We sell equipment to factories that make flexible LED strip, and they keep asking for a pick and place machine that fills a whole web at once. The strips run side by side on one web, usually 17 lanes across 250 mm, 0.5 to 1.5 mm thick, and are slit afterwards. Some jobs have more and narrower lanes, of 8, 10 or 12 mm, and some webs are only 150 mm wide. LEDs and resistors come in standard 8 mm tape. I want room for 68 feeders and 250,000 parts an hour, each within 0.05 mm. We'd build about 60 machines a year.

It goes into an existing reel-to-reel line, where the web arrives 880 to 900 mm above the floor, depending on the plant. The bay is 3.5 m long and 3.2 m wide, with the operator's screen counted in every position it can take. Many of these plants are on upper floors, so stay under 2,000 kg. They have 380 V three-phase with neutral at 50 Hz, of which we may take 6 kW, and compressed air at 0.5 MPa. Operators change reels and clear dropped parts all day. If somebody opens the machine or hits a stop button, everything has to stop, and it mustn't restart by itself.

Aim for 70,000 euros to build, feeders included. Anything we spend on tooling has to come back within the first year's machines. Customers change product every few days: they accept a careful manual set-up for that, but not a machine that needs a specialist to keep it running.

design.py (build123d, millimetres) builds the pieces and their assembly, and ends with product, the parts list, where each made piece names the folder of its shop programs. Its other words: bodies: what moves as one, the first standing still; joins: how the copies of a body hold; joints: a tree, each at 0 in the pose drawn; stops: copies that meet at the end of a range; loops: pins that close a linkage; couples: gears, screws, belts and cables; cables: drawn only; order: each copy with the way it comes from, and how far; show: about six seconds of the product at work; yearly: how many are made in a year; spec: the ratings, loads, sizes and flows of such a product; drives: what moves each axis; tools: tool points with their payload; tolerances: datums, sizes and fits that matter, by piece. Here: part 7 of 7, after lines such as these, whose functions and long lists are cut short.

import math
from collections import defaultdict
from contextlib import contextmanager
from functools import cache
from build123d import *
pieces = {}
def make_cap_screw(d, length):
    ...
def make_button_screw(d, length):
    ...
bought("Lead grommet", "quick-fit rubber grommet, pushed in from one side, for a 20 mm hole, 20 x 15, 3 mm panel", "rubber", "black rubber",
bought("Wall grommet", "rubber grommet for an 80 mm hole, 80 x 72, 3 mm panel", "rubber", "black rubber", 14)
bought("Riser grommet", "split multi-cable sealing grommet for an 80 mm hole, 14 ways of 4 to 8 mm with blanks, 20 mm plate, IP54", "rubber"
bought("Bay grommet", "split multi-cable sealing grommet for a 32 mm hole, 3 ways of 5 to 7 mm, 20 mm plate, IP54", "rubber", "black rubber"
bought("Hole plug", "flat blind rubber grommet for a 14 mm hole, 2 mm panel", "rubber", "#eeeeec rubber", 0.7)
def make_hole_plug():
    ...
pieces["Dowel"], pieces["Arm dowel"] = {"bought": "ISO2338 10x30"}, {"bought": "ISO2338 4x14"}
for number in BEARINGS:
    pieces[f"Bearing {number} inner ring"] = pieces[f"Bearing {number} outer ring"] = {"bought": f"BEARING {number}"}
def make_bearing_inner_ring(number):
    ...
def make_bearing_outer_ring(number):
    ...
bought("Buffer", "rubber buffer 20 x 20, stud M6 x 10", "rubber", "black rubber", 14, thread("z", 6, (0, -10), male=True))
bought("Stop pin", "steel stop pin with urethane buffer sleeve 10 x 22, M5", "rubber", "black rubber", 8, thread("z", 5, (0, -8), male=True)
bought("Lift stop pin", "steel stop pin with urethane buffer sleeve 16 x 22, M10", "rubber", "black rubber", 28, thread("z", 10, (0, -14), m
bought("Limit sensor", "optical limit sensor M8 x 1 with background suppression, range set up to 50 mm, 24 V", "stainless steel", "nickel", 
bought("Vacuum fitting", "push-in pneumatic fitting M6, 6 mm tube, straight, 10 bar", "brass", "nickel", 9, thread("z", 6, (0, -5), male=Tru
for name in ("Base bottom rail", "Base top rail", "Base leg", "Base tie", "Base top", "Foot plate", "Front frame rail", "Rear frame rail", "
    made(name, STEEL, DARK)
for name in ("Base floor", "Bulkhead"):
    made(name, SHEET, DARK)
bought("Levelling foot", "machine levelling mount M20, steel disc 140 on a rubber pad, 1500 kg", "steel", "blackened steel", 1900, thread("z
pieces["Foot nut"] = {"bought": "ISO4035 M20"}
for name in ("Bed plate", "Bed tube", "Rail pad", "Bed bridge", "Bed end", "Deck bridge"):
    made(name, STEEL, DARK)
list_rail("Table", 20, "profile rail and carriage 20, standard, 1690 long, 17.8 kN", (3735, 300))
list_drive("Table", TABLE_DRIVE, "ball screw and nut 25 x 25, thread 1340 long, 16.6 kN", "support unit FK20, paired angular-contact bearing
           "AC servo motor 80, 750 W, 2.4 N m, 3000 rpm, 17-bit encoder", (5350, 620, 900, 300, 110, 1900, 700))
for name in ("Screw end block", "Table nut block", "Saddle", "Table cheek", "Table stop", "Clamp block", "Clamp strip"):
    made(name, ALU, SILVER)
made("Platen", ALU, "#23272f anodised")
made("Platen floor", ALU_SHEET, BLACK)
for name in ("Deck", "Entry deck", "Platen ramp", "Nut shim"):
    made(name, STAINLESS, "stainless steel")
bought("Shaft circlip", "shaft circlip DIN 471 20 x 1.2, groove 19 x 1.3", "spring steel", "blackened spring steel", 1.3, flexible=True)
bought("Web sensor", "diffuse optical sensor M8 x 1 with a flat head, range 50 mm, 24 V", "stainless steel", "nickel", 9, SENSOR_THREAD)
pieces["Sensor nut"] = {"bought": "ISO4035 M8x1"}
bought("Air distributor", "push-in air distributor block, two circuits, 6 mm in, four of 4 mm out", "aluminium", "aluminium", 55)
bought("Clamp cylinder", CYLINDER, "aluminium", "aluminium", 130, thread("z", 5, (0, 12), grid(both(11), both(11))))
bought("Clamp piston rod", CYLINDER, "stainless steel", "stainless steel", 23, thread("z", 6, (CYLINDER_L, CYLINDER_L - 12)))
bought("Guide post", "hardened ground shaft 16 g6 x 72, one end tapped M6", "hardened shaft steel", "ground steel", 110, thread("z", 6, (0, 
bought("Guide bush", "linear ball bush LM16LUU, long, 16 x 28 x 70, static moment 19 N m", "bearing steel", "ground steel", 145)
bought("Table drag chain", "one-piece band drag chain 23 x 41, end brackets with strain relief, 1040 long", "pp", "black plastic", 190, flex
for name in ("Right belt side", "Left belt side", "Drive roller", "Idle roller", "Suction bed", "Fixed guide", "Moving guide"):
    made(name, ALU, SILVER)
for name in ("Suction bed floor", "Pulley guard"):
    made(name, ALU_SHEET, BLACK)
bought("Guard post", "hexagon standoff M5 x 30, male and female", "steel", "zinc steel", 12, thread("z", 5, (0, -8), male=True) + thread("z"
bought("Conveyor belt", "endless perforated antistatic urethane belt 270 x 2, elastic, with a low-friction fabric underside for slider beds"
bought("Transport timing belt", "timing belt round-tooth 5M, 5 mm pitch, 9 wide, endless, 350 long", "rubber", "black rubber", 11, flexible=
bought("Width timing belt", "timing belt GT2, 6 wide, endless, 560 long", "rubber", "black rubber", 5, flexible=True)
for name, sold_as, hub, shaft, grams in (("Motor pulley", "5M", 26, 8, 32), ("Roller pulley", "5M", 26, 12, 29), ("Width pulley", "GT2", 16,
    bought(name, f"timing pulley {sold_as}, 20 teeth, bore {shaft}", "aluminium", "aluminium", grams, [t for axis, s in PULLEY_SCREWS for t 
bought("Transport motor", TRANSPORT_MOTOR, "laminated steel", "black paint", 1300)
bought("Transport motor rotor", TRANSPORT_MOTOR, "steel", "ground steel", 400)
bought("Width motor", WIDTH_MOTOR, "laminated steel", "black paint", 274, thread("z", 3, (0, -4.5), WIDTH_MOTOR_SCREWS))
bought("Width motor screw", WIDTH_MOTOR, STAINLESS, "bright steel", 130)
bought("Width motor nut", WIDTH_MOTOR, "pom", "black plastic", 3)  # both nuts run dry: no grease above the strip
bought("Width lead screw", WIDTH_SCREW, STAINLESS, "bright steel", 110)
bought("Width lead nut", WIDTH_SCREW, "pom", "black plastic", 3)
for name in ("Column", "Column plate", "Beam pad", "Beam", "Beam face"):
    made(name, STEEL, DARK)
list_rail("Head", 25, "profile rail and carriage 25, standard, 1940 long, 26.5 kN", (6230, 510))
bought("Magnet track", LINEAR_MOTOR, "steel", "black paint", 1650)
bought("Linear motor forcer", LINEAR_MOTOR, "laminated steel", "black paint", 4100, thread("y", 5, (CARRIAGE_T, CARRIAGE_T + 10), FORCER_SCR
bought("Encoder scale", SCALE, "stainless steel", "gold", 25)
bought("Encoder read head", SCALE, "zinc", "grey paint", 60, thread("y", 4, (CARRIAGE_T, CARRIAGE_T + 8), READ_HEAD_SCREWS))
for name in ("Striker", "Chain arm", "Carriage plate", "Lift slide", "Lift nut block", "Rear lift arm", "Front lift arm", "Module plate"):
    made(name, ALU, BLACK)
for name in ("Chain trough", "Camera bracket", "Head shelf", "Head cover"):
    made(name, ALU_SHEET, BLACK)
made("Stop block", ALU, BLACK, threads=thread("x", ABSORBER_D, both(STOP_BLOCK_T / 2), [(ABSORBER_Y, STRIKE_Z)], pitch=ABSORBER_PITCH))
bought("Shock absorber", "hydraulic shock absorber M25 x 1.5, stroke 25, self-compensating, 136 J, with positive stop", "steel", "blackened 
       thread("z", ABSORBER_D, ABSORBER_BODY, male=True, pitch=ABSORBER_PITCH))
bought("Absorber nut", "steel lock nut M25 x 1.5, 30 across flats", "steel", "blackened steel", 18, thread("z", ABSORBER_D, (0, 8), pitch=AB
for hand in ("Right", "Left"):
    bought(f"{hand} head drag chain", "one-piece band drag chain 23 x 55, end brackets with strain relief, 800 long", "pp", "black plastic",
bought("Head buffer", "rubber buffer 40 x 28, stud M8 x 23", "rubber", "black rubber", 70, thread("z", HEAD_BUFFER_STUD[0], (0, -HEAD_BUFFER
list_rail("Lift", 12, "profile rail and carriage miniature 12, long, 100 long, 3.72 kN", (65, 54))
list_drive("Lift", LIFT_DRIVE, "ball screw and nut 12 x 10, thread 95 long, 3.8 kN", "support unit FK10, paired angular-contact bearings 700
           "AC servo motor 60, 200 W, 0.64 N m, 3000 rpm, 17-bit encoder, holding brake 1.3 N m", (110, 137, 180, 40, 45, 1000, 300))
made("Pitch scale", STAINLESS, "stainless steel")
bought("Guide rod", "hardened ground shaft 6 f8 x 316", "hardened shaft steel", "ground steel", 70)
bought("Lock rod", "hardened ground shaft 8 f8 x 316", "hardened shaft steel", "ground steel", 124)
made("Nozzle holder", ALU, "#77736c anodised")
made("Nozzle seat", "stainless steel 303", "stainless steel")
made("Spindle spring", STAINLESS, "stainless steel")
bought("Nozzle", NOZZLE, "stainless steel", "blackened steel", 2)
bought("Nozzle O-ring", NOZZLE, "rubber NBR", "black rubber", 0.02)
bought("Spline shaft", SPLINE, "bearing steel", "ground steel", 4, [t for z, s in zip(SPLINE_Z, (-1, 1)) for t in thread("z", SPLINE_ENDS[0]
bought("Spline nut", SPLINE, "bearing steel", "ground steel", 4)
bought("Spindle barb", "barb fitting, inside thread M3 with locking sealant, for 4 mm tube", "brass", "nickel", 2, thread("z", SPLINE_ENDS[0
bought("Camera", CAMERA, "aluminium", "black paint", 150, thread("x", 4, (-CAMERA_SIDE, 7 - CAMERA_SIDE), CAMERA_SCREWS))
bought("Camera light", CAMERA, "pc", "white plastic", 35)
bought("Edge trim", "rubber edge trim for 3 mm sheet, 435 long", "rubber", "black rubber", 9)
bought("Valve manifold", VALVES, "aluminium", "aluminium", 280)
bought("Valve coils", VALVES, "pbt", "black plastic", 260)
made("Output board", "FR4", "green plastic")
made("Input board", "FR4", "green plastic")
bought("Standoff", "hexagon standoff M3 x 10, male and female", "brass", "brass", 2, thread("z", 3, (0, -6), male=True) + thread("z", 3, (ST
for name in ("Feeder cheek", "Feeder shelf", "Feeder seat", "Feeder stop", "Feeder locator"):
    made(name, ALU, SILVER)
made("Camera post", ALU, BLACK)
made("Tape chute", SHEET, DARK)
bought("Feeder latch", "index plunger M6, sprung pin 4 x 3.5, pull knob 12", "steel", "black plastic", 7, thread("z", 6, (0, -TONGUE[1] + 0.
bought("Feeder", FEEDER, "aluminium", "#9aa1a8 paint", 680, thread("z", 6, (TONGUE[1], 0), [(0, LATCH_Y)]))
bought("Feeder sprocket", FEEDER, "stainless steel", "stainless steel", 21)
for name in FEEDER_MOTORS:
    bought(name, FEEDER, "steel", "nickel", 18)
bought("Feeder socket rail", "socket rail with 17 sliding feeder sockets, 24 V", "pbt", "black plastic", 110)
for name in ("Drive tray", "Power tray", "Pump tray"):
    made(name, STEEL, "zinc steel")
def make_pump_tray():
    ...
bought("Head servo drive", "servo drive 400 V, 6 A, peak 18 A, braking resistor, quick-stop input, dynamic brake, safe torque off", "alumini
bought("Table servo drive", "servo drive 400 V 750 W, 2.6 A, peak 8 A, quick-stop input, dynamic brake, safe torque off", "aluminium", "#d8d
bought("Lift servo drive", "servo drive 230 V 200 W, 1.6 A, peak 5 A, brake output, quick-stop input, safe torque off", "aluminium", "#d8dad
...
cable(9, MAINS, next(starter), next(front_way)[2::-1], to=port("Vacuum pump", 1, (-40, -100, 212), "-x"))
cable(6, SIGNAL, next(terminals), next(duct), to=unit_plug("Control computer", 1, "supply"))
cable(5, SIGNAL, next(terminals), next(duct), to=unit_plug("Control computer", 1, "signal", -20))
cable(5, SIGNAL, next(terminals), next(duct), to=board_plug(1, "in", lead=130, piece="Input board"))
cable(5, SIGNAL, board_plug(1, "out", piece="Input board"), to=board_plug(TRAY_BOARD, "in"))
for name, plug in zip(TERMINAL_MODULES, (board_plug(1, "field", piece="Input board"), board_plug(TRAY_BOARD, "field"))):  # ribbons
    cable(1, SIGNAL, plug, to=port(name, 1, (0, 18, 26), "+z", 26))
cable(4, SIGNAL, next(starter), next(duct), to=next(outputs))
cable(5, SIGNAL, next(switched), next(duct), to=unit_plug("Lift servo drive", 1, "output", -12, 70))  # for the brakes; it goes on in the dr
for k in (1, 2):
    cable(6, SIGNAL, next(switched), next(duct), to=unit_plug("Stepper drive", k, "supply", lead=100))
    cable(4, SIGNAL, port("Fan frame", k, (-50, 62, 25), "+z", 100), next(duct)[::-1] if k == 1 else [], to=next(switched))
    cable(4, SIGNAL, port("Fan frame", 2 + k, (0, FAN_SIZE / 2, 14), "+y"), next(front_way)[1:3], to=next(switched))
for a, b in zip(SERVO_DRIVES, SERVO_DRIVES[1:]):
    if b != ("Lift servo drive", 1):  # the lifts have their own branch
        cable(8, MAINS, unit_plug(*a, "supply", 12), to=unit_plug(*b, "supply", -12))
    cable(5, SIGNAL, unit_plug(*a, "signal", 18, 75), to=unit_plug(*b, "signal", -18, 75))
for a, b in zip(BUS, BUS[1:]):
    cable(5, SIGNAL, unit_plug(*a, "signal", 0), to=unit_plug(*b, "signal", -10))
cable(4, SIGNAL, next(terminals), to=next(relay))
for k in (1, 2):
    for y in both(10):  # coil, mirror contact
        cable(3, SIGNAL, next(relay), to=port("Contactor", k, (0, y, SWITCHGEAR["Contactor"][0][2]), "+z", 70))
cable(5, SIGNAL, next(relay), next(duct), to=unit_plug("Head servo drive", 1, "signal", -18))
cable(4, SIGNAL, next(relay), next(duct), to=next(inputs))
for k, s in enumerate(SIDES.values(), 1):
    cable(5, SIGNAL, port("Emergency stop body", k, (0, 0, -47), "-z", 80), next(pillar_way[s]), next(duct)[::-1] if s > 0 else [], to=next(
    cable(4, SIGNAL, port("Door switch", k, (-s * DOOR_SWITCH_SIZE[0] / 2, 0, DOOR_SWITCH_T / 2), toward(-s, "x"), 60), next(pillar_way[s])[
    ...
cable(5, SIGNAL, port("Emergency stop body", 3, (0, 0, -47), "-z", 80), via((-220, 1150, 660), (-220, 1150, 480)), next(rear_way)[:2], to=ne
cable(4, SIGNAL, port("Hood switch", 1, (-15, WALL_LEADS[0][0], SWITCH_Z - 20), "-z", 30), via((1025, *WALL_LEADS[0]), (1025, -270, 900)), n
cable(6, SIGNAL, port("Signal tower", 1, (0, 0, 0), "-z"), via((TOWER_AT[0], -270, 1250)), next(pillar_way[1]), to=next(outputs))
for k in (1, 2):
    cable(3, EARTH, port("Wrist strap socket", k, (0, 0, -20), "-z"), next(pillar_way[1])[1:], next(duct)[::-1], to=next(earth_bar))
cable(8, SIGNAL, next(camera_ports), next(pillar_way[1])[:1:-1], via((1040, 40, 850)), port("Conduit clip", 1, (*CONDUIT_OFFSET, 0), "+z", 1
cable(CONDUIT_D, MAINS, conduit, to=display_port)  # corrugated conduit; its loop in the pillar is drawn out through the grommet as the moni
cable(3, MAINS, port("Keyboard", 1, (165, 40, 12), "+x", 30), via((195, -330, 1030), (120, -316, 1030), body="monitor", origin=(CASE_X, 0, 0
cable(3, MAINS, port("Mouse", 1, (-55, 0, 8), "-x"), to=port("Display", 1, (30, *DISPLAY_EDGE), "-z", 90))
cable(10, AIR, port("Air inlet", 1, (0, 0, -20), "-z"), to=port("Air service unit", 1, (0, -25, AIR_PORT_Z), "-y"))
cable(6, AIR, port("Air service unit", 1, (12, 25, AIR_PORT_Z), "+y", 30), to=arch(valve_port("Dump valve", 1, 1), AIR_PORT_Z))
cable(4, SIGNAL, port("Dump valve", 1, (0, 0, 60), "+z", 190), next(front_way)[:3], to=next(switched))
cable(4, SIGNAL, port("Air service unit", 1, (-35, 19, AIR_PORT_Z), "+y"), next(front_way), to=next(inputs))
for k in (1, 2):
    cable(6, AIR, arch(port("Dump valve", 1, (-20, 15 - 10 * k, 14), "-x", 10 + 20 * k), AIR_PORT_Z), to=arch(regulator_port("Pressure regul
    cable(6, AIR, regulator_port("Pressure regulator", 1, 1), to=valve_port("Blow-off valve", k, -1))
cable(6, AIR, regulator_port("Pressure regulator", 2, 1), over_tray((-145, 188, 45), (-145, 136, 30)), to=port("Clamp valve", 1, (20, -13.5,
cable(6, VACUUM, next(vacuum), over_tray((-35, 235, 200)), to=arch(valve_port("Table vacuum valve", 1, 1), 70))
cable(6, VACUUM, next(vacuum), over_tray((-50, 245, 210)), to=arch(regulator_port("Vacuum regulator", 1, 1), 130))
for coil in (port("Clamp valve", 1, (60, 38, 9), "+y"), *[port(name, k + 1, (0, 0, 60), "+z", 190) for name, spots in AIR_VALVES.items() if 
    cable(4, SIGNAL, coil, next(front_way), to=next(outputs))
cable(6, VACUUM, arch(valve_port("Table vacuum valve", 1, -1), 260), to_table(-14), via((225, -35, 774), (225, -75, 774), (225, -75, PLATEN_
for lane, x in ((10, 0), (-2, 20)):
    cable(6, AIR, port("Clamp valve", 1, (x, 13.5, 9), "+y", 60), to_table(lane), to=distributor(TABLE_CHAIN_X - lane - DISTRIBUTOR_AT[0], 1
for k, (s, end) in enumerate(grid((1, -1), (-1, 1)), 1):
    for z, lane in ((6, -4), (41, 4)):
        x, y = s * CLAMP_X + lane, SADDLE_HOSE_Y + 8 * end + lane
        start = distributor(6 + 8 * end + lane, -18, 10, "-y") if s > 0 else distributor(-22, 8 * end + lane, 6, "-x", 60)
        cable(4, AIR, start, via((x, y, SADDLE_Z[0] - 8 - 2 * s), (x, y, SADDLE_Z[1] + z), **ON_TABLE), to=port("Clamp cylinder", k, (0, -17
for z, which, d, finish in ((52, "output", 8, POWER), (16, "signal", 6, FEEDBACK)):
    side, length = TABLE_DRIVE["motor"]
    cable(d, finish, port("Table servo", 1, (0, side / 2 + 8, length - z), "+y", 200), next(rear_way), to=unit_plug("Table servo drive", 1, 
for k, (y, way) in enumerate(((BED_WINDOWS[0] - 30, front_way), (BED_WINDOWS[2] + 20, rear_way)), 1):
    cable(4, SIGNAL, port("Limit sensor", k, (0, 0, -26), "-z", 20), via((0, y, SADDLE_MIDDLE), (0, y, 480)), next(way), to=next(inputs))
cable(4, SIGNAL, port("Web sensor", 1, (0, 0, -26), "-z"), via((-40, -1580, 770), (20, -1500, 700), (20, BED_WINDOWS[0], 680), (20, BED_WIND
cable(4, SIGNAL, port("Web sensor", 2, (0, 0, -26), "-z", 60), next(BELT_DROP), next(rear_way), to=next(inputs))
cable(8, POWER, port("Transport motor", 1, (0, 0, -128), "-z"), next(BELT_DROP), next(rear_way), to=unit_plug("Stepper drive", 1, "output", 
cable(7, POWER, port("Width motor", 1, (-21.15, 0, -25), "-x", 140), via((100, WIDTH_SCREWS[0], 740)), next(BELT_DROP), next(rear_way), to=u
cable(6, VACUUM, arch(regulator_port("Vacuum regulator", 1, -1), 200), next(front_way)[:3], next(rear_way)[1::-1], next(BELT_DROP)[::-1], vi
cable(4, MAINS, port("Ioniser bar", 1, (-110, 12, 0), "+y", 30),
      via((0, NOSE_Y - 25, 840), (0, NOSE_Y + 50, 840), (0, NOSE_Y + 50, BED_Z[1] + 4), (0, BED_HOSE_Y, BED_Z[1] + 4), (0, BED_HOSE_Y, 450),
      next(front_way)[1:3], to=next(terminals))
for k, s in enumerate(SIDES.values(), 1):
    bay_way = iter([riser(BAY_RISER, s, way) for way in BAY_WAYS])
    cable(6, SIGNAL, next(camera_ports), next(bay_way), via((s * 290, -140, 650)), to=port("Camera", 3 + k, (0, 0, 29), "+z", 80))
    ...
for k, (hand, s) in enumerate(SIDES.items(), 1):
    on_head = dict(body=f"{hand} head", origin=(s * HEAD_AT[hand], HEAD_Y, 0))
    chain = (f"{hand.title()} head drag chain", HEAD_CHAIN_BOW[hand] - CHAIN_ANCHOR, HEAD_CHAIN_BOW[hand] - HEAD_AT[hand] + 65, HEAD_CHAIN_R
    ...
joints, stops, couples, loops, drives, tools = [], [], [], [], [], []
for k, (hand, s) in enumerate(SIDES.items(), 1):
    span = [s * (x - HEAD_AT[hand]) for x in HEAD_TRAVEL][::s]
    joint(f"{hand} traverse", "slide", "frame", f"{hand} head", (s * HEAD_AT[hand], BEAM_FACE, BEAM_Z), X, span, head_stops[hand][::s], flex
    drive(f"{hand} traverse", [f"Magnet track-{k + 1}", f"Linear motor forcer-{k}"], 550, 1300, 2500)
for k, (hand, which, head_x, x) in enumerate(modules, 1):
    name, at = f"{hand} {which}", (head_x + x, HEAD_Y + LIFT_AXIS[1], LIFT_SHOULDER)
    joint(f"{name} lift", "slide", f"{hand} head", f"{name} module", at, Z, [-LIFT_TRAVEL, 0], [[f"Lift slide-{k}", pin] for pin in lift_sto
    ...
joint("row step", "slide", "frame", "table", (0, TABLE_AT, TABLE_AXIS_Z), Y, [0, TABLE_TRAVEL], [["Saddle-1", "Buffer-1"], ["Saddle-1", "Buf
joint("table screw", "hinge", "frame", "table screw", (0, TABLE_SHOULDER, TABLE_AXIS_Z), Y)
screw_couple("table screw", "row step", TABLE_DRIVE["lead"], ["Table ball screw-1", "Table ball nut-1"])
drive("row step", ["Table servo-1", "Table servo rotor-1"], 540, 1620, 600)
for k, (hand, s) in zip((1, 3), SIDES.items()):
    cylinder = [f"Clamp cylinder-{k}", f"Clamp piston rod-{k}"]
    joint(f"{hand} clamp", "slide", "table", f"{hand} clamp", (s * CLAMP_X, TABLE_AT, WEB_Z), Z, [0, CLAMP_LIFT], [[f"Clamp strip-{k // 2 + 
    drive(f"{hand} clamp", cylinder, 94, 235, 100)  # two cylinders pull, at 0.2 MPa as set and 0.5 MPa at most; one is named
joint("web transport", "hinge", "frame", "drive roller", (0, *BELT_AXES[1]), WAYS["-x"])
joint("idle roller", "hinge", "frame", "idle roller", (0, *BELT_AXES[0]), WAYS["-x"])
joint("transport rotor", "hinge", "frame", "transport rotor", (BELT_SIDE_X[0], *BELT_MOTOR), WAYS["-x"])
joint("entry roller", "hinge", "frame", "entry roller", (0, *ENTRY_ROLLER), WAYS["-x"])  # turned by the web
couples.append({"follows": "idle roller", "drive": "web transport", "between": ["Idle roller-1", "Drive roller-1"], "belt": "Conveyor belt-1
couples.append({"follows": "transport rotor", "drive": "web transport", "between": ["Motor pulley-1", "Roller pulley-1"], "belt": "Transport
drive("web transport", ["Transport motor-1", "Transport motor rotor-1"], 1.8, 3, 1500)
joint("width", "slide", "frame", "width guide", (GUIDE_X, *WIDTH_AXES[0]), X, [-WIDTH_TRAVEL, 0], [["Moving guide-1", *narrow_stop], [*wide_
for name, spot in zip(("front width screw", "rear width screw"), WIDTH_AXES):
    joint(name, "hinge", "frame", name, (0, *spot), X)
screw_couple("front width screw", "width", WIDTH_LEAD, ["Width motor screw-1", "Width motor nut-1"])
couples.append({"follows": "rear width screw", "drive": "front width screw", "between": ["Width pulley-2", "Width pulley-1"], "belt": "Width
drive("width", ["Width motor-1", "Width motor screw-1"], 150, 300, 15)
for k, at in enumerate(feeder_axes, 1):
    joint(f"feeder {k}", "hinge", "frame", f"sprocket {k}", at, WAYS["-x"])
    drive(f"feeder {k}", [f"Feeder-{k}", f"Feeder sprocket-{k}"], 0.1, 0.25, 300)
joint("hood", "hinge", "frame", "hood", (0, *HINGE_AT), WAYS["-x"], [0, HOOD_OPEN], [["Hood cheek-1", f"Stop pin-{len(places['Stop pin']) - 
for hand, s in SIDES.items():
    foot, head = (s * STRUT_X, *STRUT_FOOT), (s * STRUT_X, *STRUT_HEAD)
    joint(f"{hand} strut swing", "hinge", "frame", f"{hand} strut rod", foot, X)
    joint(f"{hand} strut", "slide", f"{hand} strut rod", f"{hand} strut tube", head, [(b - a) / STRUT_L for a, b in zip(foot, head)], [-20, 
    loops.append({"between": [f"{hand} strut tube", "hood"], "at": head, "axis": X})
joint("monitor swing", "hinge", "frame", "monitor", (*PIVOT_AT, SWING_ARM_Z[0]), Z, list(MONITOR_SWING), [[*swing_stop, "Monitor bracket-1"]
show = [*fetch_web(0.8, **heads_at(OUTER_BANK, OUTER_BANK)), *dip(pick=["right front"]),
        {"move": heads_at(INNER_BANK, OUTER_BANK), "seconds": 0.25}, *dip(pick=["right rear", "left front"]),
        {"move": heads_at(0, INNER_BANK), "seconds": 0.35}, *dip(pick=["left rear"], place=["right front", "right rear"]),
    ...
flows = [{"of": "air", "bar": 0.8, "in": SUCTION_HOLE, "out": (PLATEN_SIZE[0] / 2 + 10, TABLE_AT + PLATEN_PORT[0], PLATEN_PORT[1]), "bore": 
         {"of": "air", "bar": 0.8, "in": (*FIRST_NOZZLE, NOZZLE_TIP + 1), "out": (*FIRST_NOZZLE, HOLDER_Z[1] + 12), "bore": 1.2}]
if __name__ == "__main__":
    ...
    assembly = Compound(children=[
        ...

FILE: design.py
        places["Mains filter"][0] * make_mains_filter(),  # Mains filter-1
        *[place * make_power_supply() for place in places["Power supply"]],  # Power supply
        places["DIN rail"][0] * make_din_rail(),  # DIN rail-1
        *[place * make_button_screw(4, 6) for place in places["Button screw M4x6"]],  # Button screw M4x6
        places["Circuit breaker"][0] * make_circuit_breaker(),  # Circuit breaker-1
        *[place * make_contactor() for place in places["Contactor"]],  # Contactor
        places["Branch breaker"][0] * make_branch_breaker(),  # Branch breaker-1
        places["Safety relay"][0] * make_safety_relay(),  # Safety relay-1
        places["Pump starter"][0] * make_pump_starter(),  # Pump starter-1
        places["Terminal block"][0] * make_terminal_block(),  # Terminal block-1
        places["Fuse terminals"][0] * make_fuse_terminals(),  # Fuse terminals-1
        places["Drive fuse terminals"][0] * make_drive_fuse_terminals(),  # Drive fuse terminals-1
        places["Earth bar"][0] * make_earth_bar(),  # Earth bar-1
        *[place * make_cap_screw(4, 16) for place in places["Cap screw M4x16"]],  # Cap screw M4x16
        places["Wiring duct"][0] * make_wiring_duct(),  # Wiring duct-1
        places["Pump tray"][0] * make_pump_tray(),  # Pump tray-1
        *[place * make_pump_mount() for place in places["Pump mount"]],  # Pump mount
        places["Vacuum pump"][0] * make_vacuum_pump(),  # Vacuum pump-1
        *[place * make_cap_screw(6, 12) for place in places["Cap screw M6x12"]],  # Cap screw M6x12
        places["Air service unit"][0] * make_air_service_unit(),  # Air service unit-1
        places["Clamp valve"][0] * make_clamp_valve(),  # Clamp valve-1
        *[place * make_cap_screw(3, 25) for place in places["Cap screw M3x25"]],  # Cap screw M3x25
        *[place * make_pressure_regulator() for place in places["Pressure regulator"]],  # Pressure regulator
        places["Vacuum regulator"][0] * make_vacuum_regulator(),  # Vacuum regulator-1
        *[place * make_blow_off_valve() for place in places["Blow-off valve"]],  # Blow-off valve
        *[place * make_button_screw(4, 10) for place in places["Button screw M4x10"]],  # Button screw M4x10
        places["Table vacuum valve"][0] * make_table_vacuum_valve(),  # Table vacuum valve-1
        places["Dump valve"][0] * make_dump_valve(),  # Dump valve-1
        *[place * make_button_screw(5, 12) for place in places["Button screw M5x12"]],  # Button screw M5x12
        places["Right pillar shell"][0] * make_right_pillar_shell(),  # Right pillar shell-1
        *[place * make_door_ledge() for place in places["Door ledge"]],  # Door ledge
        places["Pillar brace"][0] * make_pillar_brace(),  # Pillar brace-1
        *[place * make_pillar_wall() for place in places["Pillar wall"]],  # Pillar wall
        *[place * make_tube_ledge() for place in places["Tube ledge"]],  # Tube ledge
        places["Right pillar cap"][0] * make_right_pillar_cap(),  # Right pillar cap-1
        *[place * make_wall_strut_boss() for place in places["Wall strut boss"]],  # Wall strut boss
        *[place * make_door_switch() for place in places["Door switch"]],  # Door switch
        *[place * make_control_strip() for place in places["Control strip"]],  # Control strip
        *[place * make_emergency_stop_body() for place in places["Emergency stop body"]],  # Emergency stop body
        *[place * make_emergency_stop_head() for place in places["Emergency stop head"]],  # Emergency stop head
        *[place * make_red_push_button() for place in places["Red push button"]],  # Red push button
        *[place * make_push_button() for place in places["Push button"]],  # Push button
        *[place * make_button_nut() for place in places["Button nut"]],  # Button nut
        places["Left pillar shell"][0] * make_left_pillar_shell(),  # Left pillar shell-1
        places["Left pillar cap"][0] * make_left_pillar_cap(),  # Left pillar cap-1
        places["Isolator body"][0] * make_isolator_body(),  # Isolator body-1
        places["Isolator knob"][0] * make_isolator_knob(),  # Isolator knob-1
        places["Mains gland"][0] * make_mains_gland(),  # Mains gland-1
        places["Gland nut"][0] * make_gland_nut(),  # Gland nut-1
        *[place * make_wrist_strap_socket() for place in places["Wrist strap socket"]],  # Wrist strap socket
        *[place * make_socket_nut() for place in places["Socket nut"]],  # Socket nut
        places["Hood switch"][0] * make_hood_switch(),  # Hood switch-1
        *[place * make_cap_screw(4, 25) for place in places["Cap screw M4x25"]],  # Cap screw M4x25
        places["Conduit clip"][0] * make_conduit_clip(),  # Conduit clip-1
        places["Hose grommet"][0] * make_hose_grommet(),  # Hose grommet-1
        places["Signal tower"][0] * make_signal_tower(),  # Signal tower-1
        places["Green lens"][0] * make_lens(),  # Green lens-1
        places["Amber lens"][0] * make_lens(),  # Amber lens-1
        places["Red lens"][0] * make_lens(),  # Red lens-1
        places["Hinge tube"][0] * make_hinge_tube(),  # Hinge tube-1
        *[place * make_tube_plug() for place in places["Tube plug"]],  # Tube plug
        *[place * make_rear_tube() for place in places["Rear tube"]],  # Rear tube
        *[place * make_hole_plug() for place in places["Hole plug"]],  # Hole plug

        *[place * make_front_panel() for place in places["Front panel"]],  # Front panel
        *[place * make_sill() for place in places["Sill"]],  # Sill
        *[place * make_lower_rear_panel() for place in places["Lower rear panel"]],  # Lower rear panel
        *[place * make_fan_frame() for place in places["Fan frame"]],  # Fan frame
        *[place * make_fan_rotor() for place in places["Fan rotor"]],  # Fan rotor
        places["Roof"][0] * make_roof(),  # Roof-1
        places["Nose"][0] * make_nose(),  # Nose-1
        places["Chin"][0] * make_chin(),  # Chin-1
        places["Inlet recess"][0] * make_inlet_recess(),  # Inlet recess-1
        places["Right front side"][0] * make_right_front_side(),  # Right front side-1
        places["Air inlet"][0] * make_air_inlet(),  # Air inlet-1
        places["Inlet nut"][0] * make_inlet_nut(),  # Inlet nut-1
        places["Tail"][0] * make_tail(),  # Tail-1
        places["Right rear side"][0] * make_right_rear_side(),  # Right rear side-1
        places["Left front side"][0] * make_left_front_side(),  # Left front side-1
        places["Left rear side"][0] * make_left_rear_side(),  # Left rear side-1
        places["Rear cover"][0] * make_rear_cover(),  # Rear cover-1
        places["Hatch"][0] * make_hatch(),  # Hatch-1
        places["Entry roller"][0] * make_entry_roller(),  # Entry roller-1
        *[place * make_bearing_inner_ring(688) for place in places["Bearing 688 inner ring"]],  # Bearing 688 inner ring
        *[place * make_bearing_outer_ring(688) for place in places["Bearing 688 outer ring"]],  # Bearing 688 outer ring
        places["Right entry arm"][0] * make_right_entry_arm(),  # Right entry arm-1
        places["Ioniser bar"][0] * make_ioniser_bar(),  # Ioniser bar-1
        *[place * make_ioniser_emitter() for place in places["Ioniser emitter"]],  # Ioniser emitter
        *[place * make_cap_screw(4, 20) for place in places["Cap screw M4x20"]],  # Cap screw M4x20
        places["Left entry arm"][0] * make_left_entry_arm(),  # Left entry arm-1
        *[place * make_cap_screw(5, 40) for place in places["Cap screw M5x40"]],  # Cap screw M5x40
        places["Edge guide"][0] * make_edge_guide(),  # Edge guide-1
        *[place * make_gas_spring_rod() for place in places["Gas spring rod"]],  # Gas spring rod
        *[place * make_gas_spring_tube() for place in places["Gas spring tube"]],  # Gas spring tube
        *[place * make_strut_pin() for place in places["Strut pin"]],  # Strut pin
        places["Hood"][0] * make_hood(),  # Hood-1
        places["Hood bar"][0] * make_hood_bar(),  # Hood bar-1
        *[place * make_hood_cheek() for place in places["Hood cheek"]],  # Hood cheek
        *[place * make_hood_strut_boss() for place in places["Hood strut boss"]],  # Hood strut boss
        *[place * make_glazing_tape() for place in places["Glazing tape"]],  # Glazing tape
        *[place * make_window() for place in places["Window"]],  # Window
        places["Hood handle"][0] * make_hood_handle(),  # Hood handle-1
        places["Switch actuator"][0] * make_switch_actuator(),  # Switch actuator-1
        *[place * make_button_screw(3, 12) for place in places["Button screw M3x12"]],  # Button screw M3x12
        *[place * make_hinge_roof_leaf() for place in places["Hinge roof leaf"]],  # Hinge roof leaf
        *[place * make_hinge_hood_leaf() for place in places["Hinge hood leaf"]],  # Hinge hood leaf
        *[place * make_upper_rear_panel() for place in places["Upper rear panel"]],  # Upper rear panel
        places["Monitor bracket"][0] * make_monitor_bracket(),  # Monitor bracket-1
        places["Friction washer"][0] * make_friction_washer(),  # Friction washer-1
        places["Monitor arm"][0] * make_monitor_arm(),  # Monitor arm-1
        places["Monitor pivot"][0] * make_monitor_pivot(),  # Monitor pivot-1
        places["Monitor plate"][0] * make_monitor_plate(),  # Monitor plate-1
        places["Monitor back"][0] * make_monitor_back(),  # Monitor back-1
        places["Display"][0] * make_display(),  # Display-1
        places["Monitor bezel"][0] * make_monitor_bezel(),  # Monitor bezel-1
        places["Monitor case"][0] * make_monitor_case(),  # Monitor case-1
        places["Keyboard"][0] * make_keyboard(),  # Keyboard-1
        places["Mouse"][0] * make_mouse(),  # Mouse-1
        *[place * make_side_door() for place in places["Side door"]],  # Side door
        *[place * make_door_actuator() for place in places["Door actuator"]],  # Door actuator
    ])

product = {
    "name": "SMT pick and place machine for flexible LED strip",
    "yearly": 60,
    "pieces": pieces,
    "bodies": dict(bodies),
    "joins": joins,
    "joints": joints,
    "stops": stops,
    "couples": couples,
    "loops": loops,
    "drives": drives,
    "tools": tools,
    "cables": cables,
    "order": order,
    "show": show,
    "tolerances": {"together": [["Base top", "Bed plate"], ["Base top", "Column plate"], ["Column plate", "Beam pad"]]},
    "spec": {"grams": 1840000, "size": [None, 3100, None], "volts": 380, "watts": 6000, "flows": flows},
}
